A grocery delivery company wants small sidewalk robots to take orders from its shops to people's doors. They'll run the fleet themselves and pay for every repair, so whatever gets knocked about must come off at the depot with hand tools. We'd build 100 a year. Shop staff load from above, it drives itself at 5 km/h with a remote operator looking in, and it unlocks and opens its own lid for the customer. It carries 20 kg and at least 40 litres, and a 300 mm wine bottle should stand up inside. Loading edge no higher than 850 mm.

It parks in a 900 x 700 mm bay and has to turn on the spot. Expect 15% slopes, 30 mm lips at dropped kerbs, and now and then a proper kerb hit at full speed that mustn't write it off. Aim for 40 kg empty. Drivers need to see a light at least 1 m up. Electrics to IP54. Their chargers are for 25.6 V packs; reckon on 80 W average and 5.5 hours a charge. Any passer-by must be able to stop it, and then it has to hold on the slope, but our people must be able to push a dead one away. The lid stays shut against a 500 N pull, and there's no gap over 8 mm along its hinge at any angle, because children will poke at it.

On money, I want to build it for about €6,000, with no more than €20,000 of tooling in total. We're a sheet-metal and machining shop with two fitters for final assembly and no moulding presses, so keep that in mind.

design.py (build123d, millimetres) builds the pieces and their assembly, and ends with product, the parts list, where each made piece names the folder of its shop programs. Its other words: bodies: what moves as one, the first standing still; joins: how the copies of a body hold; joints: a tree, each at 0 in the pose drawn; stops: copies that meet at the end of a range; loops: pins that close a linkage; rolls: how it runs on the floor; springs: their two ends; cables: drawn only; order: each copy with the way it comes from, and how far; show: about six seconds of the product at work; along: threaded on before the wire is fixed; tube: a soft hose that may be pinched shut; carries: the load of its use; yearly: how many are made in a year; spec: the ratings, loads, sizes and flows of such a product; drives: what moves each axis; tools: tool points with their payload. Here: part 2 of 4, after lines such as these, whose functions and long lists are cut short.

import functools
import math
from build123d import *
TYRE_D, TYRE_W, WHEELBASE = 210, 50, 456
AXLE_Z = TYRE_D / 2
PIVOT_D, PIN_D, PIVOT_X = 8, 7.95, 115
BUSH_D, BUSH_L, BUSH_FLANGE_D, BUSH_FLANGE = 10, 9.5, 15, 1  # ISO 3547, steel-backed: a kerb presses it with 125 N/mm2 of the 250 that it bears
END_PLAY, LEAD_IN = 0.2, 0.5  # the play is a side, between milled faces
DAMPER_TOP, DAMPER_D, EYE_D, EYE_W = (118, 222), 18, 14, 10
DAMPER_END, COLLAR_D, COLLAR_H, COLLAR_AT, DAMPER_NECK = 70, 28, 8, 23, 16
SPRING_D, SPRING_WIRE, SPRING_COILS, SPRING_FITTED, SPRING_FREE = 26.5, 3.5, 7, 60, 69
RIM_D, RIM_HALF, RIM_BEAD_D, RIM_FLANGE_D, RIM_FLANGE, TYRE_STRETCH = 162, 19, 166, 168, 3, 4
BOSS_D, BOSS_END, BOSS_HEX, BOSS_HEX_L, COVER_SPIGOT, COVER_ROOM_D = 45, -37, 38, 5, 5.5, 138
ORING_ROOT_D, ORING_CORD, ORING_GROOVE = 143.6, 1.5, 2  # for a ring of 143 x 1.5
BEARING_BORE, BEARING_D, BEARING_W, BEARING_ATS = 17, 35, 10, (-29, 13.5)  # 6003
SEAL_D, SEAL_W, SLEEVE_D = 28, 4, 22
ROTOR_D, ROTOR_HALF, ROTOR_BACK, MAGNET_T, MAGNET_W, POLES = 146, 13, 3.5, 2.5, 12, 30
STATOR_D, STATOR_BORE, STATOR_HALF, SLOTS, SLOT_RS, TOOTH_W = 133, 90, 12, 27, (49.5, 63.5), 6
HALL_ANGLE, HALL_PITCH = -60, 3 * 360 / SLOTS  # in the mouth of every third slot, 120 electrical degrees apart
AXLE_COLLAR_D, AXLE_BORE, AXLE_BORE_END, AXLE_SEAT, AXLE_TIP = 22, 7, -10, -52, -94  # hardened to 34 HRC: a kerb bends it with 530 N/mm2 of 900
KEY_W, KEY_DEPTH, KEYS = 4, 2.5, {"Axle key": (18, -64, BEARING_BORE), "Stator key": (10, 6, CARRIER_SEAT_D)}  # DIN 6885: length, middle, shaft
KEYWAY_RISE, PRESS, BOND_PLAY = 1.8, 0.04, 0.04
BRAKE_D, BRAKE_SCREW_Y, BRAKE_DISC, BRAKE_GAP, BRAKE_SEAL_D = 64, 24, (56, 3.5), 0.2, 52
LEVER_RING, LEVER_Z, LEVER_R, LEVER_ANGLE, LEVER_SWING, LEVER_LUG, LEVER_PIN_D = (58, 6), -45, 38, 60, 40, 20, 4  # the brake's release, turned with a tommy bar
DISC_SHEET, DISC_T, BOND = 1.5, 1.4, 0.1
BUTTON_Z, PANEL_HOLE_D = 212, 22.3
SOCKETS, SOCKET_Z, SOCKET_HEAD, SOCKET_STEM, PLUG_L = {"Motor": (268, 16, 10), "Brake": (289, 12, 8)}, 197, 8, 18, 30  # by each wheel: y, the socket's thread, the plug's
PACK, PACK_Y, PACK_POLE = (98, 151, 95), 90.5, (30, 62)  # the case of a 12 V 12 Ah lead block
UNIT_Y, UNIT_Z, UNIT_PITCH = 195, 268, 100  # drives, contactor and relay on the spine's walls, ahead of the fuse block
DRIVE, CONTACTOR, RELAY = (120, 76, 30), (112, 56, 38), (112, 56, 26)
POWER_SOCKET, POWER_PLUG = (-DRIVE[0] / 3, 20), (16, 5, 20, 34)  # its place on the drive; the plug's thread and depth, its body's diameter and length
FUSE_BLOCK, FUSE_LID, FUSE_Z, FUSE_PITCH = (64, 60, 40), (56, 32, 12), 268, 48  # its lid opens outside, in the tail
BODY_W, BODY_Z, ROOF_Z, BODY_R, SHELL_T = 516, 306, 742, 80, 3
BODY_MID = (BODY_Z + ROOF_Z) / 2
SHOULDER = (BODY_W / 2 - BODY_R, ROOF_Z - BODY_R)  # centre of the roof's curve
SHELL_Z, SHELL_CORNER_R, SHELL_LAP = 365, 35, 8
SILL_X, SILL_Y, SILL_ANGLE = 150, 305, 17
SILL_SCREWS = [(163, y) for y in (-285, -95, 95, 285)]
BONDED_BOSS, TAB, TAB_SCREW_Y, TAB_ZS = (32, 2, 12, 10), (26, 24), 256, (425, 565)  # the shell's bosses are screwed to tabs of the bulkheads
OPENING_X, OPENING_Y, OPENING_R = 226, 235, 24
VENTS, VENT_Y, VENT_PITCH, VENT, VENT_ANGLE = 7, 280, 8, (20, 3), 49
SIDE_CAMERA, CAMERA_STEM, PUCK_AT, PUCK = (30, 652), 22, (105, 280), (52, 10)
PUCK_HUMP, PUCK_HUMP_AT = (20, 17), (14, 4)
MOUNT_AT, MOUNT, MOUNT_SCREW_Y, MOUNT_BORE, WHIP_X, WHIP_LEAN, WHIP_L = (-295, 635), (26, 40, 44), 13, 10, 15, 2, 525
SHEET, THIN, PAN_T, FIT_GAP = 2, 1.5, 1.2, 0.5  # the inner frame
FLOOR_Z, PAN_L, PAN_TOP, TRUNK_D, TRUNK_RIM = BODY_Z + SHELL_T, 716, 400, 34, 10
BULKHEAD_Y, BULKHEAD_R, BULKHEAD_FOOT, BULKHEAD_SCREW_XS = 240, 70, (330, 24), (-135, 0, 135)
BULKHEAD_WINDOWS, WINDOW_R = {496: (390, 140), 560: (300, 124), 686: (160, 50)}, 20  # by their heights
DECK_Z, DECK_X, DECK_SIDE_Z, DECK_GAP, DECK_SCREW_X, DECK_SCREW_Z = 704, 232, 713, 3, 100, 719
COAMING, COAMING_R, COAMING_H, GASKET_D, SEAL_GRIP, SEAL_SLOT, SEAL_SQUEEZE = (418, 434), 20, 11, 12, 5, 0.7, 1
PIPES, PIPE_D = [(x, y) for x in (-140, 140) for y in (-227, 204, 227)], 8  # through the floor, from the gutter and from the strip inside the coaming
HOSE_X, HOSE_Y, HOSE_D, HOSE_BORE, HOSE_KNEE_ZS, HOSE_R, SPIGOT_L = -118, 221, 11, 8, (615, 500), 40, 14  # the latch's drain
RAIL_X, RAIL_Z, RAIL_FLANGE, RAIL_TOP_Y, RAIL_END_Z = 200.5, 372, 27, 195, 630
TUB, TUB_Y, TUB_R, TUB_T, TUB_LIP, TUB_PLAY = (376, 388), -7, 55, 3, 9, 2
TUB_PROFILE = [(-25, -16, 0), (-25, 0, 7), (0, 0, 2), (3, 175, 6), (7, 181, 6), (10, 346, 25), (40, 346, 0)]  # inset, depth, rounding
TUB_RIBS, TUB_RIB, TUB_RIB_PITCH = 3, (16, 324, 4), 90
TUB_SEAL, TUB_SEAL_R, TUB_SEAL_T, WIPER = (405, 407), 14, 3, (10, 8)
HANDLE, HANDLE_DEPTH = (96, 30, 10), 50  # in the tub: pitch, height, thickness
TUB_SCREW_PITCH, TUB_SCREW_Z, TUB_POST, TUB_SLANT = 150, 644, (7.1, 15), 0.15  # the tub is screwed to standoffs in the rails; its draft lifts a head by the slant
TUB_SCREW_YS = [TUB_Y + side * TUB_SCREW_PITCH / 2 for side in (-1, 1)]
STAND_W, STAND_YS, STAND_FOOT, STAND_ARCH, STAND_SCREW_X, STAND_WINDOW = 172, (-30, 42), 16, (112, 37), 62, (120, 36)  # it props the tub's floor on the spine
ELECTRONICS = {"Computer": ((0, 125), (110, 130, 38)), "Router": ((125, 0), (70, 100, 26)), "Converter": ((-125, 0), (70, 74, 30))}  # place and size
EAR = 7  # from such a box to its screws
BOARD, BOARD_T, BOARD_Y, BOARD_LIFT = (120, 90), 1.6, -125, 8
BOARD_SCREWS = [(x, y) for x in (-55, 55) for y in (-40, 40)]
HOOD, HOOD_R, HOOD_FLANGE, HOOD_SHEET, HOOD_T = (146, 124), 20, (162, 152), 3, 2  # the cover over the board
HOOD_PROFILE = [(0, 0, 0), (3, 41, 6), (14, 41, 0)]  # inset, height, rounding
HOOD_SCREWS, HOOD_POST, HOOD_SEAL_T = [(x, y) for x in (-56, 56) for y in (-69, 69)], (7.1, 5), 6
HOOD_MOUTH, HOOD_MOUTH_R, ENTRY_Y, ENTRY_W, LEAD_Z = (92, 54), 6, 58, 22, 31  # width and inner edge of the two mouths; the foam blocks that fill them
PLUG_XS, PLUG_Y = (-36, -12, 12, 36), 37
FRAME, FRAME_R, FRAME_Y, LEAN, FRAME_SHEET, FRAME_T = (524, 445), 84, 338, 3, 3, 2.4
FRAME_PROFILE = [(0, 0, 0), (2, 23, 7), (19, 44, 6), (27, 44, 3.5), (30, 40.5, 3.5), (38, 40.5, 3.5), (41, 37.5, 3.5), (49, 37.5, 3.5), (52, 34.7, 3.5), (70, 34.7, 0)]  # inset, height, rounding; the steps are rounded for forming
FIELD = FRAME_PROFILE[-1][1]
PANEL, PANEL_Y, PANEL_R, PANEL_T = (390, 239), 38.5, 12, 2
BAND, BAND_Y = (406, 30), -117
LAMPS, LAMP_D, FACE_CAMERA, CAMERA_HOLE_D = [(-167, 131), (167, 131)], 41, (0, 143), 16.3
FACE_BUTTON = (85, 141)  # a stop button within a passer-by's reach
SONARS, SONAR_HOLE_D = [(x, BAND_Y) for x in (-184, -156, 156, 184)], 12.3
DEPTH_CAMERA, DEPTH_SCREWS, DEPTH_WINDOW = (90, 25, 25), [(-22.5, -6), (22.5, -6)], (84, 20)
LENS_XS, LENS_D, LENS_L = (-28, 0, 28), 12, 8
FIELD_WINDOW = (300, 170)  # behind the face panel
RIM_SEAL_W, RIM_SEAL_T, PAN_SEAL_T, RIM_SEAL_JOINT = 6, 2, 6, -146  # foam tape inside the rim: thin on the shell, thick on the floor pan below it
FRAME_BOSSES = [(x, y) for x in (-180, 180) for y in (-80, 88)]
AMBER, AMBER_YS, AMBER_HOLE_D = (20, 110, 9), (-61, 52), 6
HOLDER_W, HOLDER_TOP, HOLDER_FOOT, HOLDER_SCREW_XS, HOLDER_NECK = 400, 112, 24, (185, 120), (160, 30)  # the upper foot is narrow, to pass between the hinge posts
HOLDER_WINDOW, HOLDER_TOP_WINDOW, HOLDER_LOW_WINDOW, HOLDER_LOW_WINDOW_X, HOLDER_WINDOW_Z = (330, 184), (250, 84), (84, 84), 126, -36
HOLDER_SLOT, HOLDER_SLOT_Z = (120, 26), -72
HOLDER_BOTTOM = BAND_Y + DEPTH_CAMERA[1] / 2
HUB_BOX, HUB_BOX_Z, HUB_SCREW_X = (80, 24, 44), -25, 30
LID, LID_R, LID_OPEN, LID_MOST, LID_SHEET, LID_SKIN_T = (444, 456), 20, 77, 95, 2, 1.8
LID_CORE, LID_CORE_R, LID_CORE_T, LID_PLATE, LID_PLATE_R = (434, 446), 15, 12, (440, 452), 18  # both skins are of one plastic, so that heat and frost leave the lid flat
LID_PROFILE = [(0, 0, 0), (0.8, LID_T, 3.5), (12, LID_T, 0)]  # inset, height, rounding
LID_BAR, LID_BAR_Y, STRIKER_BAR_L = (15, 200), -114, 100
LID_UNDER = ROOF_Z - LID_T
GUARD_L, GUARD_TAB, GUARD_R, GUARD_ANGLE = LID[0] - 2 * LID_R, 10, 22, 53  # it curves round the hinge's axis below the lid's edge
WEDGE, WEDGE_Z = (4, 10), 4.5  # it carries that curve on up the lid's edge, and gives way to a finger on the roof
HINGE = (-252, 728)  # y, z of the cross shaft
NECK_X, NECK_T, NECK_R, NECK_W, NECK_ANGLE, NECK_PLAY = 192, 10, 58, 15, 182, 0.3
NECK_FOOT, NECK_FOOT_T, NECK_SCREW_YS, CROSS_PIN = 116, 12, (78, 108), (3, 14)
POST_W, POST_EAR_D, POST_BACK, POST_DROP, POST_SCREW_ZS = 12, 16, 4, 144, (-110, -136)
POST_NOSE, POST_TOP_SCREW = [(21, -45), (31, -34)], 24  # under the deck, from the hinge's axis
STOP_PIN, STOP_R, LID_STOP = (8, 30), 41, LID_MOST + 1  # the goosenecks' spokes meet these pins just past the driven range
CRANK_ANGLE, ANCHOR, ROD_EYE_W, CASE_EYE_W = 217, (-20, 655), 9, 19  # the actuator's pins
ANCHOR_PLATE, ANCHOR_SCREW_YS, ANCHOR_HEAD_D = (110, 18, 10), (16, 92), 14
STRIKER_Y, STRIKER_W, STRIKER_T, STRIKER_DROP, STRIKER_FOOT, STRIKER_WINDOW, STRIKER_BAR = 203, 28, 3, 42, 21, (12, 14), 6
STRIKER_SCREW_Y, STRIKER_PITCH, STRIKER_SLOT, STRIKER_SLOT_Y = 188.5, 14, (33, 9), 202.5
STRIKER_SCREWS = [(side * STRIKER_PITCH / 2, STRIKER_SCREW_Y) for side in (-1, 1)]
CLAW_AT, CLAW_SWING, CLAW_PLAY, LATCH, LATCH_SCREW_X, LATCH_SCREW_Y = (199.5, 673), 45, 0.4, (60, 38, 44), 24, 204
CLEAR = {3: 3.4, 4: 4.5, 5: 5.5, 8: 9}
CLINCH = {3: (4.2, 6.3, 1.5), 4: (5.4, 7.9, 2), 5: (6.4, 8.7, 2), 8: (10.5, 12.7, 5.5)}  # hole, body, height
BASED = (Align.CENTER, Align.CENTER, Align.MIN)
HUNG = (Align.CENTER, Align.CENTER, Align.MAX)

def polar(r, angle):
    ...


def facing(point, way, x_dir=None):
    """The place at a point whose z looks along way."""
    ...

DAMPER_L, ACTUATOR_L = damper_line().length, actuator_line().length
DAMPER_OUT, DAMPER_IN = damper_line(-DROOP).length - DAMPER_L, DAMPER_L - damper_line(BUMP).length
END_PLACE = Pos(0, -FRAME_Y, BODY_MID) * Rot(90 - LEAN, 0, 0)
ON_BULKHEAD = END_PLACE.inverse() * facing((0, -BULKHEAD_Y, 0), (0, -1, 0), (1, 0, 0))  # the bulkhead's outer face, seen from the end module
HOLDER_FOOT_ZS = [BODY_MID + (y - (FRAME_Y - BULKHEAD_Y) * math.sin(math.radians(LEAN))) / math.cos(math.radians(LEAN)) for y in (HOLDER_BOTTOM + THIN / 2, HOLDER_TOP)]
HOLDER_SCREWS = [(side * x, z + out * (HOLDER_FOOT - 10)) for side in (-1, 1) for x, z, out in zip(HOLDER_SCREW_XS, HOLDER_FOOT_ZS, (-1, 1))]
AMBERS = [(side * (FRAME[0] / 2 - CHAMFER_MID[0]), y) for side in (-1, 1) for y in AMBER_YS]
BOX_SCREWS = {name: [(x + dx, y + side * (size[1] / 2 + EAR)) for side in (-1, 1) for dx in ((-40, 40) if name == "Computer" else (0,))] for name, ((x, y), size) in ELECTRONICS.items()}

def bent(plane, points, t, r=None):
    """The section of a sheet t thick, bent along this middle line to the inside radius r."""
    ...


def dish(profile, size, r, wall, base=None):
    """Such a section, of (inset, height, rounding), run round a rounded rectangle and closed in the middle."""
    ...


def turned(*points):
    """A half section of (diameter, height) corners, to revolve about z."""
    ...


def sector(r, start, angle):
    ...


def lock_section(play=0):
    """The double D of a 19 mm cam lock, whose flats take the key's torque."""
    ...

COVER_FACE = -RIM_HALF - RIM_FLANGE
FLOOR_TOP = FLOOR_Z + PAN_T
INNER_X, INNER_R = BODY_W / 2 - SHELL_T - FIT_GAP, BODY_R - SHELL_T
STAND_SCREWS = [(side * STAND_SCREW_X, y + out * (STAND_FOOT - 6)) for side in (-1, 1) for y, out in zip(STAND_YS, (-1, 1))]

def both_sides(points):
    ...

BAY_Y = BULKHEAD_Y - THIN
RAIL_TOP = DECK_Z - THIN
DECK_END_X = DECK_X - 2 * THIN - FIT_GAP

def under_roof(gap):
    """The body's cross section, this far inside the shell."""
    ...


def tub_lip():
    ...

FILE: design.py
def tub_ribs(wall):
    """The ribs that stand up from the floor, this far inside the outer face."""
    width, length, high = TUB_RIB
    with BuildPart() as ribs:
        with BuildSketch(Plane.XY.offset(TUB_PROFILE[-1][1] - wall)):
            with GridLocations(TUB_RIB_PITCH, 0, TUB_RIBS, 1):
                SlotOverall(length + wall, width + 2 * high + wall, rotation=90)
        extrude(amount=-high, taper=45)
    return ribs.part


TUB_DRAFT = TUB_PROFILE[3][0] / TUB_PROFILE[3][1]
TUB_WALLS = [facing((side * (TUB[0] / 2 - TUB_DRAFT * HANDLE_DEPTH), 0, HANDLE_DEPTH), (side, 0, TUB_DRAFT), (0, 1, 0)) for side in (-1, 1)]
HANDLE_SCREWS = [wall * Pos(side * HANDLE[0] / 2, 0, 0) for wall in TUB_WALLS for side in (-1, 1)]
TUB_TOP = DECK_Z + TUB_SEAL_T
TUB_FLOOR_Z, TUB_POST_X = TUB_TOP - TUB_PROFILE[-1][1], RAIL_X + THIN - TUB_POST[1]
TUB_SCREWS = [facing((side * TUB_POST_X, y - TUB_Y, TUB_TOP - TUB_SCREW_Z), (side, 0, 0)) for side in (-1, 1) for y in TUB_SCREW_YS]


def make_tub():
    """Bottom up: z runs from under the lip down into the robot. It fits either way round."""
    with BuildPart() as tub:
        add(dish(TUB_PROFILE, TUB, TUB_R, TUB_T))
        add(tub_ribs(TUB_T))
        add(tub_ribs(0), mode=Mode.SUBTRACT)
        extrude(tub_lip(), 2 * TUB_PROFILE[-1][1], both=True, mode=Mode.INTERSECT)
        with Locations(*HANDLE_SCREWS):
            Hole(CLEAR[4] / 2, TUB_T + 1)
        with Locations(*TUB_SCREWS):
            Hole(CLEAR[5] / 2, TUB_T + 1)
    return tub.part


def make_tub_stand():
    """The cables pass through its arches and its open ends."""
    (front, rear), low, top = STAND_YS, FLOOR_TOP + THIN / 2, TUB_FLOOR_Z - THIN / 2
    with BuildPart() as stand:
        extrude(bent(Plane.YZ, [(front - STAND_FOOT, low), (front, low), (front, top), (rear, top), (rear, low), (rear + STAND_FOOT, low)], THIN), STAND_W / 2, both=True)
        with BuildSketch(Plane.XZ):
            with Locations((0, FLOOR_TOP)):
                RectangleRounded(STAND_ARCH[0], 2 * STAND_ARCH[1], 8)
        extrude(amount=STAND_W, both=True, mode=Mode.SUBTRACT)
        with BuildSketch(Plane.XY.offset(TUB_FLOOR_Z)):
            with Locations((0, (front + rear) / 2)):
                SlotOverall(*STAND_WINDOW)
        extrude(amount=-THIN, mode=Mode.SUBTRACT)
        with Locations(*[(x, y, FLOOR_TOP + THIN) for x, y in STAND_SCREWS]):
            Hole(CLEAR[4] / 2, THIN)
    return stand.part


# Skin

VENT_PLACE = Pos(SHOULDER[0], VENT_Y, SHOULDER[1]) * Rot(0, VENT_ANGLE, 0) * Pos(0, 0, BODY_R)
MOUNT_LEAD_Z = -MOUNT[2] / 2 + 9


def make_sill():
    x, low = (BODY_W - SHELL_T) / 2, BODY_Z + SHELL_T / 2
    rise, out = polar(1, SILL_ANGLE)
    with BuildPart() as sill:
        extrude(bent(Plane.XZ, [(SILL_X, low), (x, low), (x, BODY_MID)], SHELL_T, INNER_R), SILL_Y, both=True)
        split(bisect_by=Plane((SHOULDER[0], 0, BODY_Z + BODY_R), z_dir=(out, 0, rise)), keep=Keep.BOTTOM)
        with Locations(*[(x, y, FLOOR_Z) for x, y in SILL_SCREWS]):
            Hole(CLEAR[5] / 2, SHELL_T)
    return sill.part


def vent():
    """One slot for the speaker, square to the curve at both ends."""
    with BuildPart() as slot:
        for z in (-2 * SHELL_T, SHELL_T):
            with BuildSketch(Plane.XY.offset(z)):
                SlotOverall(VENT[0] * (1 + z / BODY_R), VENT[1])
        loft(ruled=True)
    return slot.part


def make_shell():
    """Roof and sides, open below."""
    x, high = (BODY_W - SHELL_T) / 2, ROOF_Z - SHELL_T / 2
    edge = math.degrees(math.asin((OPENING_X - SHOULDER[0]) / BODY_R))
    slot = vent()
    with BuildPart() as shell:
        extrude(bent(Plane.XZ, [(-x, SHELL_Z), (-x, high), (x, high), (x, SHELL_Z)], SHELL_T, INNER_R), PAN_L / 2 + 10, both=True)
        for turn in (0, 180):
            split(bisect_by=Plane(Rot(0, 0, turn) * END_PLACE * Pos(0, 0, SHELL_LAP)), keep=Keep.BOTTOM)
        fillet(shell.edges().filter_by(Axis.X).group_by(Axis.Z)[0], SHELL_CORNER_R)
        for radius in (BODY_R - 12, BODY_R + 30):  # the opening's long edges stand square to the curve
            rise, out = polar(radius, edge)
            with BuildSketch(Plane.XY.offset(SHOULDER[1] + rise)):
                RectangleRounded(2 * (SHOULDER[0] + out), 2 * OPENING_Y, OPENING_R)
        loft(ruled=True, mode=Mode.SUBTRACT)
        with Locations(VENT_PLACE), GridLocations(0, VENT_PITCH, 1, VENTS):
            add(slot, mode=Mode.SUBTRACT)
        with Locations(*[facing((side * BODY_W / 2, *SIDE_CAMERA), (side, 0, 0)) for side in (-1, 1)]):
            Hole(CAMERA_HOLE_D / 2, SHELL_T)
        with Locations((*PUCK_AT, ROOF_Z)):
            Hole(SONAR_HOLE_D / 2, SHELL_T)
        with BuildSketch(Plane.YZ.offset(-BODY_W / 2)):
            with Locations(MOUNT_AT):
                with Locations((-MOUNT_SCREW_Y, 0), (MOUNT_SCREW_Y, 0)):
                    Circle(CLEAR[4] / 2)
                with Locations((0, MOUNT_LEAD_Z)):
                    Circle(4)
        extrude(amount=SHELL_T, mode=Mode.SUBTRACT)
    return shell.part


def make_end_frame():
    with BuildPart() as frame:
        add(dish(FRAME_PROFILE, FRAME, FRAME_R, FRAME_T))
        with BuildSketch():
            for points, d in FRAME_HOLES:
                with Locations(*points):
                    Circle(d / 2)
            with Locations((0, BAND_Y)):
                RectangleRounded(*DEPTH_WINDOW, 5)
            with Locations((0, PANEL_Y)):
                RectangleRounded(*FIELD_WINDOW, WINDOW_R)
        extrude(amount=2 * FIELD, mode=Mode.SUBTRACT)
    return frame.part


FRAME_HOLES = [([*LAMPS, FACE_BUTTON], PANEL_HOLE_D), ([FACE_CAMERA], CAMERA_HOLE_D), (SONARS, SONAR_HOLE_D), (AMBERS, AMBER_HOLE_D)]


def make_face_panel():
    with BuildPart() as panel:
        with BuildSketch():
            with Locations((0, PANEL_Y)):
                RectangleRounded(*PANEL, PANEL_R)
            for points, d in FRAME_HOLES[:2]:
                with Locations(*points):
                    Circle(d / 2, mode=Mode.SUBTRACT)
        extrude(amount=PANEL_T)
    return panel.part


def make_sensor_window():
    with BuildPart() as window:
        with BuildSketch():
            with Locations((0, BAND_Y)):
                SlotOverall(*BAND)
            with Locations(*SONARS):
                Circle(SONAR_HOLE_D / 2, mode=Mode.SUBTRACT)
            with Locations(*[(x, BAND_Y) for x in LENS_XS]):  # the depth camera's lenses look out through these
                Circle(LENS_D / 2 + FIT_GAP, mode=Mode.SUBTRACT)
        extrude(amount=PANEL_T)
    return window.part


FIELD_BACK = FIELD - FRAME_T - BOND
HOLDER_FACE = FIELD_BACK - BONDED_BOSS[3]
DEPTH_Z = FIELD + PANEL_T - LENS_L - DEPTH_CAMERA[2] / 2


def make_sensor_holder():
    def foot(z):
        point = (ON_BULKHEAD * Pos(0, z, THIN / 2)).position
        return point.Y, point.Z
    low, high = HOLDER_FOOT_ZS
    face = HOLDER_FACE - THIN / 2
    section = [foot(low - HOLDER_FOOT), foot(low), (foot(low)[0], face), (foot(high)[0], face), foot(high), foot(high + HOLDER_FOOT)]
    with BuildPart() as holder:
        extrude(bent(Plane.YZ, section, THIN), HOLDER_W / 2, both=True)
        with BuildSketch(Plane.XY.offset(HOLDER_FACE)):
            with Locations((0, (HOLDER_TOP + HOLDER_BOTTOM) / 2)):
                RectangleRounded(*HOLDER_WINDOW, WINDOW_R)
            with Locations(*FRAME_BOSSES):
                Circle(CLEAR[5] / 2)  # wide for an M4: the frame is set to the shell, and grows in the sun
        extrude(amount=-THIN, mode=Mode.SUBTRACT)
        with BuildSketch(Plane.XZ):
            with Locations((0, HOLDER_WINDOW_Z)):
                RectangleRounded(*HOLDER_TOP_WINDOW, WINDOW_R)
            with Locations(*both_sides([(HOLDER_NECK[0] + 50, foot(high)[1] + HOLDER_NECK[1] - 50)])):
                RectangleRounded(100, 100, 10)
        extrude(amount=-2 * HOLDER_TOP, mode=Mode.SUBTRACT)
        with BuildSketch(Plane.XZ):
            with Locations(*[(x, DEPTH_Z + z) for x, z in DEPTH_SCREWS], (-HUB_SCREW_X, HUB_BOX_Z), (HUB_SCREW_X, HUB_BOX_Z)):
                Circle(CLEAR[4] / 2)
            with Locations((0, HOLDER_SLOT_Z)):
                SlotOverall(*HOLDER_SLOT)
            with Locations(*both_sides([(HOLDER_LOW_WINDOW_X, HOLDER_WINDOW_Z)])):
                RectangleRounded(*HOLDER_LOW_WINDOW, WINDOW_R)
        extrude(amount=2 * HOLDER_TOP, mode=Mode.SUBTRACT)
        with Locations(*[ON_BULKHEAD * Pos(x, z, THIN) for x, z in HOLDER_SCREWS]):
            Hole(CLINCH[5][0] / 2, THIN)
    return holder.part


HOLDER_SHELF = (ON_BULKHEAD * Pos(0, HOLDER_FOOT_ZS[0], THIN / 2)).position.Y  # the middle of the lower leg
WHIP_SEAT = Pos(0, MOUNT[2] / 2, WHIP_X) * Rot(WHIP_LEAN - 90, 0, 0)


def make_aerial_mount():
    """It lies on the shell with z = 0; y is up."""
    with BuildPart() as mount:
        with BuildSketch():
            RectangleRounded(MOUNT[1], MOUNT[2], 6)
        extrude(amount=MOUNT[0])
        chamfer(mount.faces().sort_by(Axis.Z)[-1].edges(), 4)
        with Locations(WHIP_SEAT * Pos(0, 0, 1)):
            Hole(MOUNT_BORE / 2 + BOND, 21)
        with Locations((0, MOUNT_LEAD_Z + 4, 0)):  # way for the lead
            Box(6, 18, WHIP_X + 2, align=BASED, mode=Mode.SUBTRACT)
        with Locations(*[facing((side * MOUNT_SCREW_Y, 0, 0), (0, 0, -1)) for side in (-1, 1)]):
            Hole(5 / 2, 8)
    return mount.part


# Lid

def make_lid_skin():
    """Its skirt reaches down round the core to the lid's plate, and is bonded to it all round."""
    with BuildPart() as top:
        add(dish(LID_PROFILE, LID, LID_R, LID_SKIN_T))
    return top.part


LID_DRAFT = math.degrees(math.atan2(*LID_PROFILE[1][:2]))
LID_EDGE = Pos(0, -LID[1] / 2, 0) * Rot(-LID_DRAFT, 0, 0)  # on the skirt's outer face, along the hinge
GUARD_Y = LID_SKIN_T + BOND


def make_lid_guard():
    """Its tab is bonded inside the skirt. The roof's edge runs along its curve, so that the slot stays too narrow for a finger."""
    with BuildPart() as guard:
        with BuildSketch(Plane.YZ):
            with Locations((-GUARD_R, 0)):
                add(sector(GUARD_R + LID_SHEET, -GUARD_ANGLE, GUARD_ANGLE))
                Circle(GUARD_R, mode=Mode.SUBTRACT)
            Rectangle(LID_SHEET, GUARD_TAB, align=(Align.MIN, Align.MIN))
        extrude(amount=GUARD_L / 2, both=True)
    return guard.part


LID_SCREWS = [(side * NECK_X, HINGE[0] + y) for side in (-1, 1) for y in NECK_SCREW_YS]
LID_BARS = [(side * NECK_X, LID_BAR_Y) for side in (-1, 1)]
BAR_ROOMS = [((LID_BAR[0] + 1, LID_BAR[1] + 2), point) for point in LID_BARS] + [((STRIKER_BAR_L + 2, LID_BAR[0] + 1), (0, STRIKER_SCREW_Y))]


def make_lid_core():
    with BuildPart() as core:
        with BuildSketch():
            RectangleRounded(*LID_CORE, LID_CORE_R)
            for size, point in BAR_ROOMS:
                with Locations(point):
                    RectangleRounded(*size, 1, mode=Mode.SUBTRACT)
        extrude(amount=LID_CORE_T)
    return core.part


def make_lid_bar():
    """It lies in the core and spreads a gooseneck's moment over the lid."""
    with BuildPart() as bar:
        Box(*LID_BAR, LID_CORE_T, align=BASED)
        with Locations(*[(0, HINGE[0] + y - LID_BAR_Y, LID_CORE_T) for y in NECK_SCREW_YS]):
            Hole(4 / 2)
    return bar.part


def make_striker_bar():
    """It lies in the core and spreads the striker's pull."""
    with BuildPart() as bar:
        Box(STRIKER_BAR_L, LID_BAR[0], LID_CORE_T, align=BASED)
        with Locations(*[(x, 0, LID_CORE_T) for x, _ in STRIKER_SCREWS]):
            Hole(4 / 2)
    return bar.part


def make_lid_plate():
    with BuildPart() as plate:
        with BuildSketch():
            RectangleRounded(*LID_PLATE, LID_PLATE_R)
            with Locations((0, -LID[1] / 2)):
                Rectangle(GUARD_L + 2 * FIT_GAP, 2 * (GUARD_Y + LID_SHEET + 0.3), mode=Mode.SUBTRACT)
            with Locations(*STRIKER_SCREWS, *LID_SCREWS):
                Circle(CLEAR[4] / 2, mode=Mode.SUBTRACT)
        extrude(amount=LID_SHEET)
    return plate.part


def make_striker():
    y, z = STRIKER_Y - STRIKER_T / 2, -STRIKER_T / 2
    with BuildPart() as striker:
        extrude(bent(Plane.YZ, [(STRIKER_Y - STRIKER_FOOT, z), (y, z), (y, -STRIKER_DROP)], STRIKER_T), STRIKER_W / 2, both=True)
        fillet(striker.edges().filter_by(Axis.Y).group_by(Axis.Z)[0], 6)
        with BuildSketch(Plane.XZ.offset(-STRIKER_Y)):
            with Locations((0, STRIKER_BAR + STRIKER_WINDOW[1] / 2 - STRIKER_DROP)):
                RectangleRounded(*STRIKER_WINDOW, 2)
        extrude(amount=STRIKER_T, mode=Mode.SUBTRACT)
        with Locations(*STRIKER_SCREWS):
            Hole(CLEAR[4] / 2, STRIKER_T)
    return striker.part


NECK_TOP = LID_UNDER - HINGE[1]
CROSS_PIN_ANGLE = NECK_ANGLE - 90


def neck_outline():
    with BuildSketch() as outline:
        with BuildLine():
            arc = CenterArc((0, 0), NECK_R, NECK_ANGLE, 360 - NECK_ANGLE)
        SlotArc(arc, NECK_W)
        with Locations((NECK_R, NECK_TOP)):
            Rectangle(3 * NECK_W, 2 * NECK_W, align=(Align.CENTER, Align.MIN), mode=Mode.SUBTRACT)
        with Locations((NECK_R, NECK_TOP)):
            Rectangle(NECK_FOOT - NECK_R, NECK_FOOT_T, align=(Align.MIN, Align.MAX))
        with Locations(Rot(0, 0, NECK_ANGLE)):
            Rectangle(NECK_R, NECK_W, align=(Align.MIN, Align.CENTER))
        Circle(NECK_W / 2)
        offset(amount=4.5)  # rounds the inside corners
        offset(amount=-4.5)
    return outline.sketch


def make_gooseneck():
    """About the hinge's axis, with the lid shut: x runs to the rear, y up."""
    with BuildPart() as neck:
        extrude(neck_outline(), NECK_T / 2, both=True)
        with Locations(*[facing((x, y, side * NECK_T / 2), (0, 0, side)) for x, y in ((0, 0), polar(NECK_R, CRANK_ANGLE)) for side in (-1, 1)]):
            CounterSinkHole(PIVOT_D / 2, PIVOT_D / 2 + LEAD_IN, NECK_T / 2, 90)
        with Locations(*[facing((x, NECK_TOP, 0), (0, 1, 0)) for x in NECK_SCREW_YS]):
            Hole(CLEAR[4] / 2, NECK_FOOT_T)
        with Locations(facing((0, 0, 0), (*polar(1, CROSS_PIN_ANGLE), 0))):
            Cylinder(CROSS_PIN[0] / 2, NECK_W + 2, mode=Mode.SUBTRACT)
    return neck.part


POST_PAD, POST_TOP = -BULKHEAD_Y - HINGE[0], RAIL_TOP - HINGE[1]
STOP_AT = polar(STOP_R, NECK_ANGLE + LID_STOP + math.degrees(math.asin((NECK_W + STOP_PIN[0]) / 2 / STOP_R)))


def make_hinge_post():
    """About the hinge's axis, as the gooseneck. It lies on the bulkhead, and its nose reaches under the deck."""
    with BuildPart() as post:
        with BuildSketch() as outline:
            Circle(POST_EAR_D / 2)
            Polygon((-POST_BACK, 0), (-POST_BACK, -POST_DROP), (POST_PAD, -POST_DROP), (POST_PAD, POST_NOSE[0][1] - 2), *POST_NOSE, (POST_NOSE[1][0], POST_TOP),
                    (POST_PAD, POST_TOP), polar(POST_EAR_D / 2, 22), align=None)
            fillet([v for v in outline.vertices() if abs(v.X + POST_BACK) < 0.01 and v.Y > -POST_EAR_D], 5)
        extrude(amount=POST_W / 2, both=True)
        for (x, y), d in POST_BORES:
            with Locations(*[facing((x, y, side * POST_W / 2), (0, 0, side)) for side in (-1, 1)]):
                CounterSinkHole(d / 2, round(d) / 2 + LEAD_IN, POST_W / 2, 90)
        with Locations(*[facing((POST_PAD, y, 0), (1, 0, 0)) for y in POST_SCREW_ZS]):
            Hole(4 / 2, POST_PAD + POST_BACK)
        with Locations(facing((POST_TOP_SCREW, POST_TOP, 0), (0, 1, 0))):
            Hole(4 / 2, 9)
    return post.part


POST_BORES = [((0, 0), BUSH_D), (STOP_AT, STOP_PIN[0] - 0.03)]


def make_anchor_plate():
    """It carries the actuator's rear bolt, about whose axis it is drawn; x runs to the rear."""
    length, width, t = ANCHOR_PLATE
    with BuildPart() as plate:
        with BuildSketch():
            with Locations(((length - width) / 2, 0)):
                SlotOverall(length, width)
        extrude(amount=t)
        with Locations((0, 0, t), facing((0, 0, 0), (0, 0, -1))):
            CounterSinkHole(PIVOT_D / 2, PIVOT_D / 2 + LEAD_IN, t / 2, 90)
        with Locations(*[(x, 0, t) for x in ANCHOR_SCREW_YS]):
            Hole(4 / 2)
    return plate.part


SHAFT_HALF = NECK_X + NECK_T / 2


def make_hinge_shaft():
    with BuildPart() as shaft:
        Cylinder(PIN_D / 2, 2 * SHAFT_HALF)
        with Locations(*[facing((0, 0, side * NECK_X), (1, 0, 0)) for side in (-1, 1)]):
            Cylinder(CROSS_PIN[0] / 2, 2 * PIVOT_D, mode=Mode.SUBTRACT)
    return shaft.part


# Controller

HOOD_SEAL_SET = HOOD_POST[1] - PAN_T


def make_board_cover():
    """Both mouths are open below: it comes down over leads that are already plugged in."""
    with BuildPart() as cover:
        Box(*HOOD_FLANGE, HOOD_T, align=BASED)
        add(dish(HOOD_PROFILE, HOOD, HOOD_R, HOOD_T, -1), mode=Mode.SUBTRACT)
        add(dish(HOOD_PROFILE, HOOD, HOOD_R, HOOD_T))
        with BuildSketch():
            with GridLocations(0, 2 * HOOD_MOUTH[1] + HOOD[1], 1, 2):
                RectangleRounded(HOOD_MOUTH[0], HOOD[1], HOOD_MOUTH_R)
        extrude(amount=HOOD_PROFILE[-1][1], mode=Mode.SUBTRACT)
        with Locations(*HOOD_SCREWS):
            Hole(CLEAR[4] / 2)
    return cover.part


def make_cover_seal():
    """One of two; it runs from mouth to mouth."""
    with BuildPart() as seal:
        with BuildSketch():
            RectangleRounded(*HOOD_FLANGE, HOOD_SEAL_T)
            RectangleRounded(HOOD[0] - 2 * HOOD_T, HOOD[1] - 2 * HOOD_T, HOOD_R - HOOD_T, mode=Mode.SUBTRACT)
            with Locations(*HOOD_SCREWS):
                Circle(HOOD_POST[0] / 2, mode=Mode.SUBTRACT)
            split(bisect_by=Plane.YZ.offset(HOOD_MOUTH[0] / 2))
        extrude(amount=HOOD_SEAL_T)
    return seal.part


def make_controller_board():
    with BuildPart() as board:
        with BuildSketch():
            Rectangle(*BOARD)
            with Locations(*BOARD_SCREWS):
                Circle(3.2 / 2, mode=Mode.SUBTRACT)
        extrude(amount=BOARD_T)
    return board.part


# Bought parts

BUTTON_HEADS, CAP_HEADS = {3: (5.7, 1.65, 2), 4: (7.6, 2.2, 2.5), 5: (9.5, 2.75, 3)}, {4: (7, 4, 3), 8: (13, 8, 6)}  # across, high, key
FLANGED_HEADS = {4: (9.4, 2.2, 2.5)}  # these bear on plastics
NUTS = {6: (10, 7), 16: (24, 14.2)}  # across flats, high
PANEL_NUTS, PANEL_NUT_H = {12: 15, 16: 20, 19: 22, 22: 26}, 3  # across flats
SHOULDER_HEAD, SHOULDER_THREAD, SHOULDER_UNDERCUT = (13, 5.5, 4), (6, 11), (4.4, 2.5)  # ISO 7379
PIVOT_WASHER = (6.4, 13, 3)  # it bears on the bolt's shoulder and bridges its undercut, so that the whole nut is on full thread
BEARING_LAND, BALL_PCD, BALL_D = 22.8, 26, 4.8  # 6003


def make_screw(d, length, heads=BUTTON_HEADS):
    across, high, key = heads[d]
    with BuildPart() as screw:
        crown = [(across, 0.15 * high), (0.9 * across, 0.4 * high), (0.55 * across, high)] if heads is not CAP_HEADS else [(across, 0.9 * high), (0.9 * across, high)]
        revolve(turned((0, -length), (0.8 * d, -length), (d, 0.1 * d - length), (d, 0), (across, 0), *crown, (0, high)), Axis.Z)
        with BuildSketch(Plane.XY.offset(high)):
            RegularPolygon(key / 2, 6, major_radius=False)
        extrude(amount=-0.55 * high, mode=Mode.SUBTRACT)
    return screw.part


def make_security_screw(length):
    """A pin stands in its hexalobular socket, which is drawn as a hexagon"""
    with BuildPart() as screw:
        add(make_screw(4, length, FLANGED_HEADS))
        Cylinder(0.6, FLANGED_HEADS[4][1] - 0.3, align=BASED)
    return screw.part


def make_shoulder_bolt(length):
    (across, high, key), (d, thread), (root, undercut) = SHOULDER_HEAD, SHOULDER_THREAD, SHOULDER_UNDERCUT
    with BuildPart() as bolt:
        revolve(turned((0, -length - thread), (d - 1, -length - thread), (d, 0.5 - length - thread), (d, -length - undercut), (root, -length - undercut), (root, -length),
                       (PIN_D, -length), (PIN_D, 0), (across, 0), (across, high - 0.5), (across - 1, high), (0, high)), Axis.Z)
        with BuildSketch(Plane.XY.offset(high)):
            RegularPolygon(key / 2, 6, major_radius=False)
        extrude(amount=-3, mode=Mode.SUBTRACT)
    return bolt.part


def make_nut(d, across, high, collar=0):
    with BuildPart() as nut:
        with BuildSketch():
            RegularPolygon(across / 2, 6, major_radius=False)
        extrude(amount=high - collar)
        Cylinder(0.47 * across, high, align=BASED)
        Hole(d / 2)
    return nut.part


def make_ring(bore, d, z0, z1):
    with BuildPart() as ring:
        revolve(turned((bore, z0), (d, z0), (d, z1), (bore, z1)), Axis.Z)
    return ring.part


def make_bearing_ring(outer):
    """The outer ring carries the balls, which run in the inner ring's track."""
    with BuildPart() as ring:
        add(make_ring(BEARING_LAND + 0.2, BEARING_D, 0, BEARING_W) if outer else make_ring(BEARING_BORE, BEARING_LAND, 0, BEARING_W))
        with Locations((0, 0, BEARING_W / 2)):
            Torus(BALL_PCD / 2, BALL_D / 2 - 0.1 * outer, mode=Mode.ADD if outer else Mode.SUBTRACT)
    return ring.part


def make_flanged(bore, d, length, flange_d, flange):
    """A bush, grommet or clinch nut: the flange stands on z = 0, the shank points down."""
    with BuildPart() as bush:
        revolve(turned((bore, -length), (d, -length), (d, 0), (flange_d, 0), (flange_d, flange), (bore, flange)), Axis.Z)
    return bush.part


def make_clinch_nut(d):
    return make_flanged(d, CLINCH[d][0], 0.9, *CLINCH[d][1:])


def make_blind_standoff():
    with BuildPart() as standoff:
        Cylinder(CLINCH[3][0] / 2, BOARD_LIFT, align=BASED)
        with Locations((0, 0, BOARD_LIFT)):
            Hole(3 / 2, 5.5)
    return standoff.part


def make_key(length):
    with BuildPart() as key:
        with BuildSketch():
            SlotOverall(length, KEY_W - 0.02)
        extrude(amount=KEY_W)
    return key.part


def make_pin(d, length):
    with BuildPart() as pin:
        Cylinder(d / 2, length, align=BASED)
        chamfer(pin.edges().filter_by(GeomType.CIRCLE), d / 10)
    return pin.part


def make_oval_grommet(length, width, depth, wall, lip):
    with BuildPart() as grommet:
        with BuildSketch():
            SlotOverall(length + PRESS, width + PRESS)
        extrude(amount=-depth)
        with BuildSketch():
            SlotOverall(length + 2 * lip, width + 2 * lip)
        extrude(amount=1)
        with BuildSketch():
            SlotOverall(length - 2 * wall, width - 2 * wall)
        extrude(amount=depth + 1, both=True, mode=Mode.SUBTRACT)
    return grommet.part


def make_pad(size):
    with BuildPart() as pad:
        Box(*size, align=HUNG)
    return pad.part


def make_o_ring(root):
    with BuildPart() as ring:
        Torus((root + ORING_CORD) / 2, ORING_CORD / 2)
    return ring.part

def make_tyre():
    seat, bead, sipes = (RIM_D - TYRE_STRETCH) / 2, RIM_FLANGE_D / 2 + 0.3, 24  # the bore is drawn unstretched
    with BuildPart() as tyre:
        with BuildSketch(Plane.XZ):
            with BuildLine():
                Polyline((bead, -RIM_HALF), (seat, -RIM_HALF), (seat, RIM_HALF), (bead, RIM_HALF))
                for side in (-1, 1):
                    Line((bead, side * RIM_HALF), (bead, side * (RIM_HALF + RIM_FLANGE)))
                    ThreePointArc((bead, side * (RIM_HALF + RIM_FLANGE)), (AXLE_Z - 14, side * TYRE_W / 2), (AXLE_Z - 6, side * 19))
                ThreePointArc((AXLE_Z - 6, -19), (AXLE_Z, 0), (AXLE_Z - 6, 19))
            make_face()
            with Locations((AXLE_Z, -6), (AXLE_Z, 6)):
                Rectangle(5, 2, mode=Mode.SUBTRACT)
        revolve(axis=Axis.Z)
        with PolarLocations(0, sipes), Locations(*[Rot(0, 0, side * 90 / sipes) * Pos(AXLE_Z - 2.5, 0, side * 16.5) * Rot(0, -side * 32, 0) * Rot(side * 30, 0, 0) for side in (-1, 1)]):
            Box(6, 2, 16, mode=Mode.SUBTRACT)
    return tyre.part


def make_stator():
    with BuildPart() as stator:
        with BuildSketch():
            Circle(STATOR_D / 2)
            Circle(SLOT_RS[1], mode=Mode.SUBTRACT)
            with PolarLocations(STATOR_D / 2, SLOTS, 180 / SLOTS):
                Rectangle(8, 2.5, mode=Mode.SUBTRACT)
            with PolarLocations(sum(SLOT_RS) / 2, SLOTS):
                Rectangle(SLOT_RS[1] - SLOT_RS[0] + 2, TOOTH_W)
            Circle(SLOT_RS[0])
            Circle(STATOR_BORE / 2, mode=Mode.SUBTRACT)
        extrude(amount=STATOR_HALF, both=True)
    return stator.part


COIL_END = STATOR_HALF + 4


def make_winding():
    inner, outer = SLOT_RS[0] + 0.5, SLOT_RS[1] - 0.5
    with BuildPart() as coil:
        with BuildSketch():
            Polygon((inner, -5.5), (outer, -6.9), (outer, 6.9), (inner, 5.5), align=None)
        extrude(amount=COIL_END, both=True)
        Box(2 * STATOR_D, TOOTH_W, 2 * STATOR_HALF, mode=Mode.SUBTRACT)
    with BuildPart() as winding:
        with PolarLocations(0, SLOTS):
            add(coil.part)
        add(make_ring(2 * inner - 3, 2 * inner + 3, STATOR_HALF + 1, COIL_END - 0.5))
    return winding.part


def make_hall_sensors():
    """They sit in the stator's slots and read the rotor's own magnets, so that nothing has to be clocked. Their strip carries the winding's thermistor too."""
    with BuildPart() as sensors:
        with BuildSketch(Plane.XY.offset(COIL_END)):
            with BuildLine():
                arc = CenterArc((0, 0), STATOR_D / 2 - 4.5, HALL_ANGLE - HALL_PITCH - 2, 2 * HALL_PITCH + 4)
            SlotArc(arc, 8)
        extrude(amount=1)
        with PolarLocations(STATOR_D / 2 - 1.5, 3, HALL_ANGLE - HALL_PITCH, 2 * HALL_PITCH, endpoint=True), Locations((0, 0, COIL_END)):
            Box(1.5, 2.4, 9, align=HUNG)
    return sensors.part


def make_rotor():
    back = ROTOR_D / 2 - ROTOR_BACK
    with BuildPart() as rotor:
        with BuildSketch():
            Circle(ROTOR_D / 2 - BOND / 2)
            Circle(back, mode=Mode.SUBTRACT)
            with PolarLocations(back - MAGNET_T, POLES):
                Rectangle(MAGNET_T + 1, MAGNET_W, align=(Align.MIN, Align.CENTER))
        extrude(amount=ROTOR_HALF, both=True)
    return rotor.part


BRAKE_DISC_Z, BRAKE_END, SLEEVE_RING_Z = BOSS_END + 1, COVER_FACE - 2, AXLE_SEAT + 3


def make_brake_body():
    """A shut case. Its maker sets the air gap inside it, and the disc finds its own place along the hub."""
    bore, room, low, high = SLEEVE_D + 0.1, BRAKE_DISC[0] + 1, BRAKE_DISC_Z - BRAKE_GAP / 2, BRAKE_DISC_Z + BRAKE_DISC[1] + BRAKE_GAP / 2
    with BuildPart() as body:
        revolve(turned((bore, AXLE_SEAT), (BRAKE_D - 1, AXLE_SEAT), (BRAKE_D, AXLE_SEAT + 0.5), (BRAKE_D, BRAKE_END), (BRAKE_SEAL_D, BRAKE_END), (BRAKE_SEAL_D, BRAKE_END - SEAL_W), (BOSS_D + 1, BRAKE_END - SEAL_W),
                       (BOSS_D + 1, high), (room, high), (room, low), (BOSS_D + 1, low), (BOSS_D + 1, BOSS_END - 1), (bore, BOSS_END - 1)), Axis.Z)
        add(make_ring(SLEEVE_D, SLEEVE_D + 2.4, SLEEVE_RING_Z - ORING_GROOVE / 2, SLEEVE_RING_Z + ORING_GROOVE / 2), mode=Mode.SUBTRACT)
        with BuildSketch(Plane.XY.offset(LEVER_Z)):
            add(sector(BRAKE_D, LEVER_ANGLE + 180 + LEVER_LUG, 360 - LEVER_LUG))
            Circle(LEVER_RING[0] / 2, mode=Mode.SUBTRACT)
        extrude(amount=LEVER_RING[1], mode=Mode.SUBTRACT)
        with Locations(*[facing((0, side * BRAKE_SCREW_Y, AXLE_SEAT), (0, 0, -1)) for side in (-1, 1)]):
            Hole(4 / 2, 10)
    return body.part


def make_brake_disc():
    with BuildPart() as disc:
        with BuildSketch(Plane.XY.offset(BRAKE_DISC_Z)):
            Circle(BRAKE_DISC[0] / 2)
            RegularPolygon(BOSS_HEX / 2 + 0.03, 6, major_radius=False, mode=Mode.SUBTRACT)
        extrude(amount=BRAKE_DISC[1])
    return disc.part


def make_brake_lever():
    """Only a tommy bar turns it. Against the case's lug its cam lifts the brake and stays there, and opens the switch in the case."""
    with BuildPart() as lever:
        with BuildSketch(Plane.XY.offset(LEVER_Z + 0.05)):
            add(sector(BRAKE_D / 2, LEVER_ANGLE + 180 + LEVER_LUG, 360 - LEVER_LUG - LEVER_SWING))
            with Locations(Rot(0, 0, LEVER_ANGLE) * Pos(LEVER_R / 2, 0)):
                SlotOverall(LEVER_R, 10)
            Circle(LEVER_RING[0] / 2 + 0.05, mode=Mode.SUBTRACT)
        extrude(amount=LEVER_RING[1] - 0.1)
        with Locations(facing((*polar(LEVER_R, LEVER_ANGLE), LEVER_Z + LEVER_RING[1] / 2), (*polar(1, LEVER_ANGLE), 0))):
            Hole(LEVER_PIN_D / 2, LEVER_R - LEVER_RING[0] / 2 - 1)
    return lever.part


def make_socket(name):
    _, d, plug = SOCKETS[name]
    return make_panel_unit(d, SOCKET_STEM, (d + 4, SOCKET_HEAD), (plug, SOCKET_HEAD), (plug, 1), (0, 1))


def make_plug(name):
    """It is slim enough for the axle's nut, the upright, the brake and the bearings to pass over it."""
    d = SOCKETS[name][2]
    return make_panel_unit(d, SOCKET_HEAD - 2, (d + 2, PLUG_L - 10), (d - 2, PLUG_L), (0, PLUG_L))


SPRING_AT = COLLAR_AT + COLLAR_H
PISTON_STOP = DAMPER_END - 6


def make_eye():
    with BuildPart() as eye:
        Cylinder(EYE_D / 2, EYE_W, align=BASED)
        chamfer(eye.edges().filter_by(GeomType.CIRCLE), 0.8)
    return eye.part


def make_damper_body():
    with BuildPart() as body:
        revolve(turned((0, 0), (EYE_W - 1, 0), (EYE_W - 1, DAMPER_NECK), (DAMPER_D, DAMPER_NECK), (DAMPER_D, DAMPER_END), (6.1, DAMPER_END), (6.1, PISTON_STOP), (12, PISTON_STOP), (12, 30), (0, 30)), Axis.Z)
        with Locations(Rot(90, 0, 0) * Pos(0, 0, -EYE_W / 2)):
            add(make_eye())
            Hole(PIVOT_D / 2)
    return body.part


def make_damper_rod():
    piston, buffer, seat = PISTON_STOP - DAMPER_OUT, DAMPER_END + DAMPER_IN, SPRING_AT + SPRING_FITTED
    with BuildPart() as rod:
        revolve(turned((0, piston - 6), (11.9, piston - 6), (11.9, piston), (6, piston), (6, buffer), (DAMPER_D, buffer), (DAMPER_D, seat), (COLLAR_D, seat), (COLLAR_D, seat + 2), (EYE_W - 1, seat + 6),
                       (EYE_W - 1, DAMPER_L), (0, DAMPER_L)), Axis.Z)
        with Locations(Pos(0, 0, DAMPER_L) * Rot(90, 0, 0)):
            Cylinder(EYE_D / 2, EYE_W)
            Hole(PIVOT_D / 2)
    return rod.part


ACTUATOR_MOTOR, ACTUATOR_TUBE = (-31, 115), 170


def make_actuator_case():
    with BuildPart() as case:
        with BuildSketch(Plane.XY.offset(11)):
            with Locations((0, ACTUATOR_MOTOR[0] / 2)):
                RectangleRounded(30, 62, 12)
        extrude(amount=31)
        with BuildSketch(Plane.XY.offset(42)):
            Circle(13)
        extrude(amount=ACTUATOR_TUBE - 42)
        with Locations((0, ACTUATOR_MOTOR[0], 42)):
            Cylinder(14, ACTUATOR_MOTOR[1] - 42, align=BASED)
        with BuildSketch(Plane.YZ):
            with Locations((0, 6)):
                SlotCenterToCenter(12, 18, rotation=90)
            Circle(PIVOT_D / 2, mode=Mode.SUBTRACT)
        extrude(amount=CASE_EYE_W / 2, both=True)
        with Locations((0, 0, ACTUATOR_TUBE)):
            Hole(8.1, 122)
    return case.part


def make_actuator_rod():
    with BuildPart() as rod:
        with Locations((0, 0, -12)):
            Cylinder(8, 130, align=HUNG)
        with BuildSketch(Plane.YZ):
            Circle(8)
            Rectangle(12, 13, align=(Align.CENTER, Align.MAX))
            Circle(PIVOT_D / 2, mode=Mode.SUBTRACT)
        extrude(amount=ROD_EYE_W / 2, both=True)
    return rod.part


LATCH_TOP, LATCH_SCREWS = RAIL_TOP - CLAW_AT[1], [(side * LATCH_SCREW_X, LATCH_SCREW_Y - CLAW_AT[0]) for side in (-1, 1)]


def make_latch_case():
    """A cup, sealed to the deck's underside round the striker's slot. It drains through the spigot in its floor."""
    with BuildPart() as case:
        with Locations((0, LATCH[1] / 2 - 10, LATCH_TOP)):
            Box(*LATCH, align=HUNG)
            Box(6.4, LATCH[1] - 4, LATCH_TOP + 8, align=HUNG, mode=Mode.SUBTRACT)
        with Locations((0, STRIKER_SLOT_Y - CLAW_AT[0], LATCH_TOP)):
            Box(*STRIKER_SLOT, LATCH_TOP - 9, align=HUNG, mode=Mode.SUBTRACT)
        with Locations((0, HOSE_Y - CLAW_AT[0], LATCH_TOP - LATCH[2])):
            Cylinder(HOSE_BORE / 2 + 0.2, SPIGOT_L, align=HUNG)
            Cylinder(HOSE_BORE / 2 - 1, 2 * SPIGOT_L, mode=Mode.SUBTRACT)
        Cylinder(2.05, 16.4, rotation=(0, 90, 0), mode=Mode.SUBTRACT)
        with Locations(*[(x, y, LATCH_TOP) for x, y in LATCH_SCREWS]):
            Hole(4 / 2, 8)
    return case.part


def make_latch_claw():
    """Its ramp draws the lid down onto the gasket. Then the striker stands past the pivot, and a pull turns the claw further shut."""
    hook, throat = LID_UNDER - STRIKER_DROP + STRIKER_BAR + CLAW_PLAY - CLAW_AT[1], STRIKER_Y - CLAW_AT[0] + 1
    with BuildPart() as claw:
        with BuildSketch(Plane.YZ):
            Circle(7)
            Polygon((0, 0), (5.5, -4), (throat + 8, 6), (throat + 8, hook + 4), (throat + 4, hook + 8), (-4, hook + 8), (-7, hook + 4.5), (-7, hook + 3), (0, hook), (throat, hook), (throat, 4), align=None)
        extrude(amount=3, both=True)
        Cylinder(2, 16, rotation=(0, 90, 0))
    return claw.part


def make_gasket():
    """It clips on the coaming. The bulb is hollow and is drawn solid"""
    with BuildSketch() as way_round:
        RectangleRounded(*COAMING, COAMING_R)
    with BuildPart() as gasket:
        with BuildSketch(Plane.XZ) as section:
            with Locations((COAMING[0] / 2, 0)):
                with Locations((0, THIN + GASKET_D / 2)):
                    Circle(GASKET_D / 2)
                Rectangle(3 * THIN, 2 * SEAL_GRIP)
                Rectangle(SEAL_SLOT, SEAL_GRIP, align=(Align.CENTER, Align.MAX), mode=Mode.SUBTRACT)
        sweep(section.sketch, way_round.sketch.face().outer_wire())
    return gasket.part


def make_side_seal():
    """The shell's shoulder comes down on it."""
    with BuildPart() as seal:
        with BuildSketch(Plane.XZ):
            with Locations((DECK_X - THIN / 2, DECK_SIDE_Z)):
                with Locations((0, -SEAL_GRIP)):
                    Rectangle(3 * THIN, 3 * SEAL_GRIP, align=(Align.CENTER, Align.MIN))
                Rectangle(SEAL_SLOT, SEAL_GRIP, align=(Align.CENTER, Align.MAX), mode=Mode.SUBTRACT)
            add(under_roof(-SEAL_SQUEEZE), mode=Mode.INTERSECT)
        extrude(amount=BAY_Y - 2 * THIN - FIT_GAP, both=True)
    return seal.part


def make_end_seal():
    """The roof comes down on it."""
    middle = Plane.XZ.offset(BAY_Y - THIN / 2)
    with BuildPart() as seal:
        with BuildSketch(middle):
            add(under_roof(-SEAL_SQUEEZE))
            add(under_roof(DECK_GAP + SEAL_GRIP), mode=Mode.SUBTRACT)
            with Locations((0, DECK_Z + THIN)):
                Rectangle(2 * DECK_END_X, BODY_R, align=(Align.CENTER, Align.MIN), mode=Mode.INTERSECT)
        extrude(amount=1.5 * THIN, both=True)
        extrude(middle * under_roof(DECK_GAP), SEAL_SLOT / 2, both=True, mode=Mode.SUBTRACT)
    return seal.part


def make_rim_seal(t, keep):
    """The part of the rim above or below the shell's lower edge."""
    inset, high, _ = FRAME_PROFILE[1]
    x, draft = FRAME[0] / 2 - FRAME_T, inset / high
    with BuildSketch() as rim:
        RectangleRounded(*FRAME, FRAME_R)
    with BuildPart() as seal:
        sweep(turned(*[(2 * (x - draft * z - inside), z) for inside, z in ((t, 1), (0, 1), (0, 1 + RIM_SEAL_W), (t, 1 + RIM_SEAL_W))]), rim.sketch.face().outer_wire())
        split(bisect_by=Plane.ZX.offset(RIM_SEAL_JOINT), keep=keep)
    return seal.part


def make_bonded_boss():
    base_d, base, d, high = BONDED_BOSS
    with BuildPart() as boss:
        revolve(turned((0, 0), (base_d, 0), (base_d, base), (d + 4, base), (d, base + 2), (d, high - 1), (d - 2, high), (4, high), (4, base), (0, base)), Axis.Z)
    return boss.part


def make_drain_pipe():
    return make_flanged(PIPE_D - 2, PIPE_D - 2 * BOND, DECK_Z - BODY_Z + 6, PIPE_D + 3, 0.5)


def make_drain_hose():
    """It is stretched over the latch's spigot, and falls all the way to its hole in the floor, beside the spine."""
    top = RAIL_TOP - LATCH[2] - 1
    with BuildPart() as hose:
        with BuildLine():
            FilletPolyline((0, HOSE_Y, top), (0, HOSE_Y, HOSE_KNEE_ZS[0]), (HOSE_X, HOSE_Y, HOSE_KNEE_ZS[1]), (HOSE_X, HOSE_Y, BODY_Z - 6), radius=HOSE_R)
        with BuildSketch(Plane.XY.offset(top)):
            with Locations((0, HOSE_Y)):
                Circle(HOSE_D / 2)
                Circle(HOSE_BORE / 2, mode=Mode.SUBTRACT)
        sweep()
    return hose.part


def make_lid_wedge():
    with BuildPart() as wedge:
        with BuildSketch(Plane.YZ):
            Polygon((0, WEDGE_Z), (0, WEDGE_Z + WEDGE[1]), (-WEDGE[0], WEDGE_Z + WEDGE[1]), align=None)
        extrude(amount=GUARD_L / 2, both=True)
    return wedge.part


def make_tub_handle():
    pitch, high, d = HANDLE
    with BuildPart() as handle:
        with BuildSketch(Plane.XZ):
            RectangleRounded(pitch + d, 2 * high, d + 4)
            RectangleRounded(pitch - d, 2 * (high - d), 4, mode=Mode.SUBTRACT)
        extrude(amount=d / 2, both=True)
        fillet(handle.edges().filter_by(Axis.Y, reverse=True), 2)
        split(bisect_by=Plane.XY)
        with Locations(*[facing((side * pitch / 2, 0, 0), (0, 0, -1)) for side in (-1, 1)]):
            Hole(4 / 2, 8)
    return handle.part


def make_cable_entry():
    """The leads are pushed down into its slits with their plugs on, and the cover squeezes it shut; the slits are left out"""
    with BuildPart() as entry:
        Box(HOOD_MOUTH[0] + 2, ENTRY_W, HOOD_SEAL_SET + HOOD_PROFILE[-1][1] - HOOD_T + 1.5, align=BASED)
        with Locations(*[(x, 0, LEAD_Z) for x in PLUG_XS]):
            Cylinder(5 / 2, ENTRY_W, rotation=(90, 0, 0), mode=Mode.SUBTRACT)
    return entry.part


def make_fuse_block():
    """It lies behind the tail plate, on z = 0, and its lid stands out through it."""
    with BuildPart() as block:
        with BuildSketch():
            RectangleRounded(*FUSE_BLOCK[:2], 3)
        extrude(amount=-FUSE_BLOCK[2])
        with GridLocations(0, FUSE_PITCH, 1, 2):
            Hole(4 / 2, 7)
        with BuildSketch():
            RectangleRounded(*FUSE_LID[:2], 4)
        extrude(amount=FUSE_LID[2])
        chamfer(block.faces().sort_by(Axis.Z)[-1].edges(), 1.5)
    return block.part


def make_pack():
    with BuildPart() as pack:
        with BuildSketch():
            RectangleRounded(*PACK[:2], 6)
        extrude(amount=PACK[2])
        with Locations(*[(side * PACK_POLE[0], PACK_POLE[1], PACK[2]) for side in (-1, 1)]):
            Cylinder(7, 8, align=BASED)
    return pack.part


def make_wall_unit(size):
    """A cased unit that is screwed to the spine's wall from behind, with its row of plugs on top."""
    with BuildPart() as unit:
        with BuildSketch():
            RectangleRounded(*size[:2], 3)
        extrude(amount=size[2] - 6)
        with GridLocations(size[0] / 3, 0, 3, 1):
            Box(size[0] / 3 - 8, size[1] - 10, size[2], align=BASED)
        with Locations(*[facing((side * UNIT_PITCH / 2, 0, 0), (0, 0, -1)) for side in (-1, 1)]):
            Hole(4 / 2, 7)
    return unit.part


def make_motor_drive():
    with BuildPart() as drive:
        add(make_wall_unit(DRIVE))
        with Locations((*POWER_SOCKET, DRIVE[2])):
            Hole(POWER_PLUG[0] / 2, POWER_PLUG[1] + 1)
    return drive.part


def make_power_plug():
    d, depth, body, length = POWER_PLUG
    return make_panel_unit(d, depth, (body, length - 10), (body - 8, length), (0, length))


def make_floor_unit(name, fins):
    (x0, y0), size = ELECTRONICS[name]
    with BuildPart() as unit:
        with BuildSketch():
            RectangleRounded(size[0], size[1] + 4 * EAR, 4)
            with Locations(*[(x - x0, y - y0) for x, y in BOX_SCREWS[name]]):
                Circle(CLEAR[4] / 2, mode=Mode.SUBTRACT)
        extrude(amount=3)
        Box(*size, align=BASED)
        if fins:
            with Locations((0, 0, size[2])), GridLocations(size[0] / (fins + 1), 0, fins, 1):
                Box(5, size[1], 7, align=HUNG, mode=Mode.SUBTRACT)
    return unit.part


def make_panel_unit(thread, stem, *head):
    """A round part that a nut holds in a panel's hole: the head's (diameter, height) corners stand on z = 0."""
    with BuildPart() as unit:
        revolve(turned((0, -stem), (thread, -stem), *[(thread, 0), (head[0][0], 0)] * (head[0][0] != thread), *head), Axis.Z)
    return unit.part


def make_key_lock():
    with BuildPart() as lock:
        extrude(lock_section(), -30)
        revolve(turned((0, 0), (23, 0), (23, 2), (20, 4), (11, 4), (11, 2), (0, 2)), Axis.Z)
    return lock.part


def make_satellite_aerial():
    with BuildPart() as aerial:
        add(make_panel_unit(12, 14, (PUCK[0], PUCK[1] - 4), (PUCK[0] - 8, PUCK[1]), (0, PUCK[1])))
        with Locations(PUCK_HUMP_AT):
            Cylinder(PUCK_HUMP[0] / 2, PUCK_HUMP[1], align=BASED)
        fillet(aerial.faces().sort_by(Axis.Z)[-1].edges(), 4)
    return aerial.part


def make_depth_camera():
    with BuildPart() as camera:
        with BuildSketch():
            RectangleRounded(*DEPTH_CAMERA[:2], 6)
        extrude(amount=DEPTH_CAMERA[2] / 2, both=True)
        with Locations(*[(x, 0, DEPTH_CAMERA[2] / 2) for x in LENS_XS]):
            add(make_panel_unit(LENS_D, 1, (LENS_D, LENS_L), (LENS_D - 3, LENS_L), (LENS_D - 3, LENS_L - 1), (0, LENS_L - 0.3)))
        with Locations(*[facing((x, DEPTH_CAMERA[1] / 2, z), (0, 1, 0)) for x, z in DEPTH_SCREWS]):
            Hole(4 / 2, 8)
    return camera.part


def make_sensor_hub():
    with BuildPart() as hub:
        Box(*HUB_BOX)
        fillet(hub.edges().filter_by(Axis.Y), 3)
        with Locations(*[facing((side * HUB_SCREW_X, -HUB_BOX[1] / 2, 0), (0, -1, 0)) for side in (-1, 1)]):
            Hole(4 / 2, 8)
    return hub.part


def make_amber_lamp():
    with BuildPart() as lamp:
        with BuildSketch():
            RectangleRounded(*AMBER[:2], 6)
        extrude(amount=AMBER[2])
        fillet(lamp.faces().sort_by(Axis.Z)[-1].edges(), 4)
    return lamp.part


SPEAKER = (28, 60, 14)


def make_speaker():
    with BuildPart() as speaker:
        with Locations((0, 0, -SHELL_T)):
            Box(*SPEAKER, align=HUNG)
        with Locations(Pos(0, 0, -BODY_R) * Rot(90, 0, 0)):
            Cylinder(INNER_R - BOND, SPEAKER[1], mode=Mode.INTERSECT)
        with Locations((0, 0, -SHELL_T)):
            Box(SPEAKER[0] - 7, SPEAKER[1] - 7, 4, align=HUNG, mode=Mode.SUBTRACT)
    return speaker.part


def make_whip():
    with BuildPart() as whip:
        revolve(turned((0, -20), (MOUNT_BORE, -20), (MOUNT_BORE, 0.5), (12, 0.5), (12, 25), (6, 35), (6, WHIP_L - 58), (8, WHIP_L - 56), (8, WHIP_L - 14), (12, WHIP_L - 10), (12, WHIP_L - 3), (7, WHIP_L), (0, WHIP_L)), Axis.Z)
    return whip.part


# Where each copy stands, what it moves with, what it is joined to, and when it goes in

places, where, bodies, joins, order = {}, {}, {"chassis": []}, [], []
joints, loops, stops, springs, drives, wheels, cables = [], [], [], [], [], [], []
UP, DOWN, FLIP = (0, 0, 1), (0, 0, -1), Rot(180, 0, 0)
ENDS = {"front": Location(), "rear": Rot(0, 0, 180)}


def put(piece, place=Location(), body="chassis", join=None):
    """Stands one more copy of a piece and gives its name. join: (the other copy, how)."""
    places.setdefault(piece, []).append(place)
    name = f"{piece}-{len(places[piece])}"
    where[name] = place
    bodies.setdefault(body, []).append(name)
    if join:
        joins.append([name, *join])
    return name


def at(place, *point):
    return [round(v, 4) for v in (place * Pos(*point)).position]


def way(place, *direction):
    return [round(v, 6) + 0.0 for v in (place * Pos(*direction)).position - place.position]


def first(*names):
    return [{"put": list(names)}]


def step(names, direction, travel):
    return [{"put": [names] if isinstance(names, str) else names, "from": list(direction), "travel": travel}]
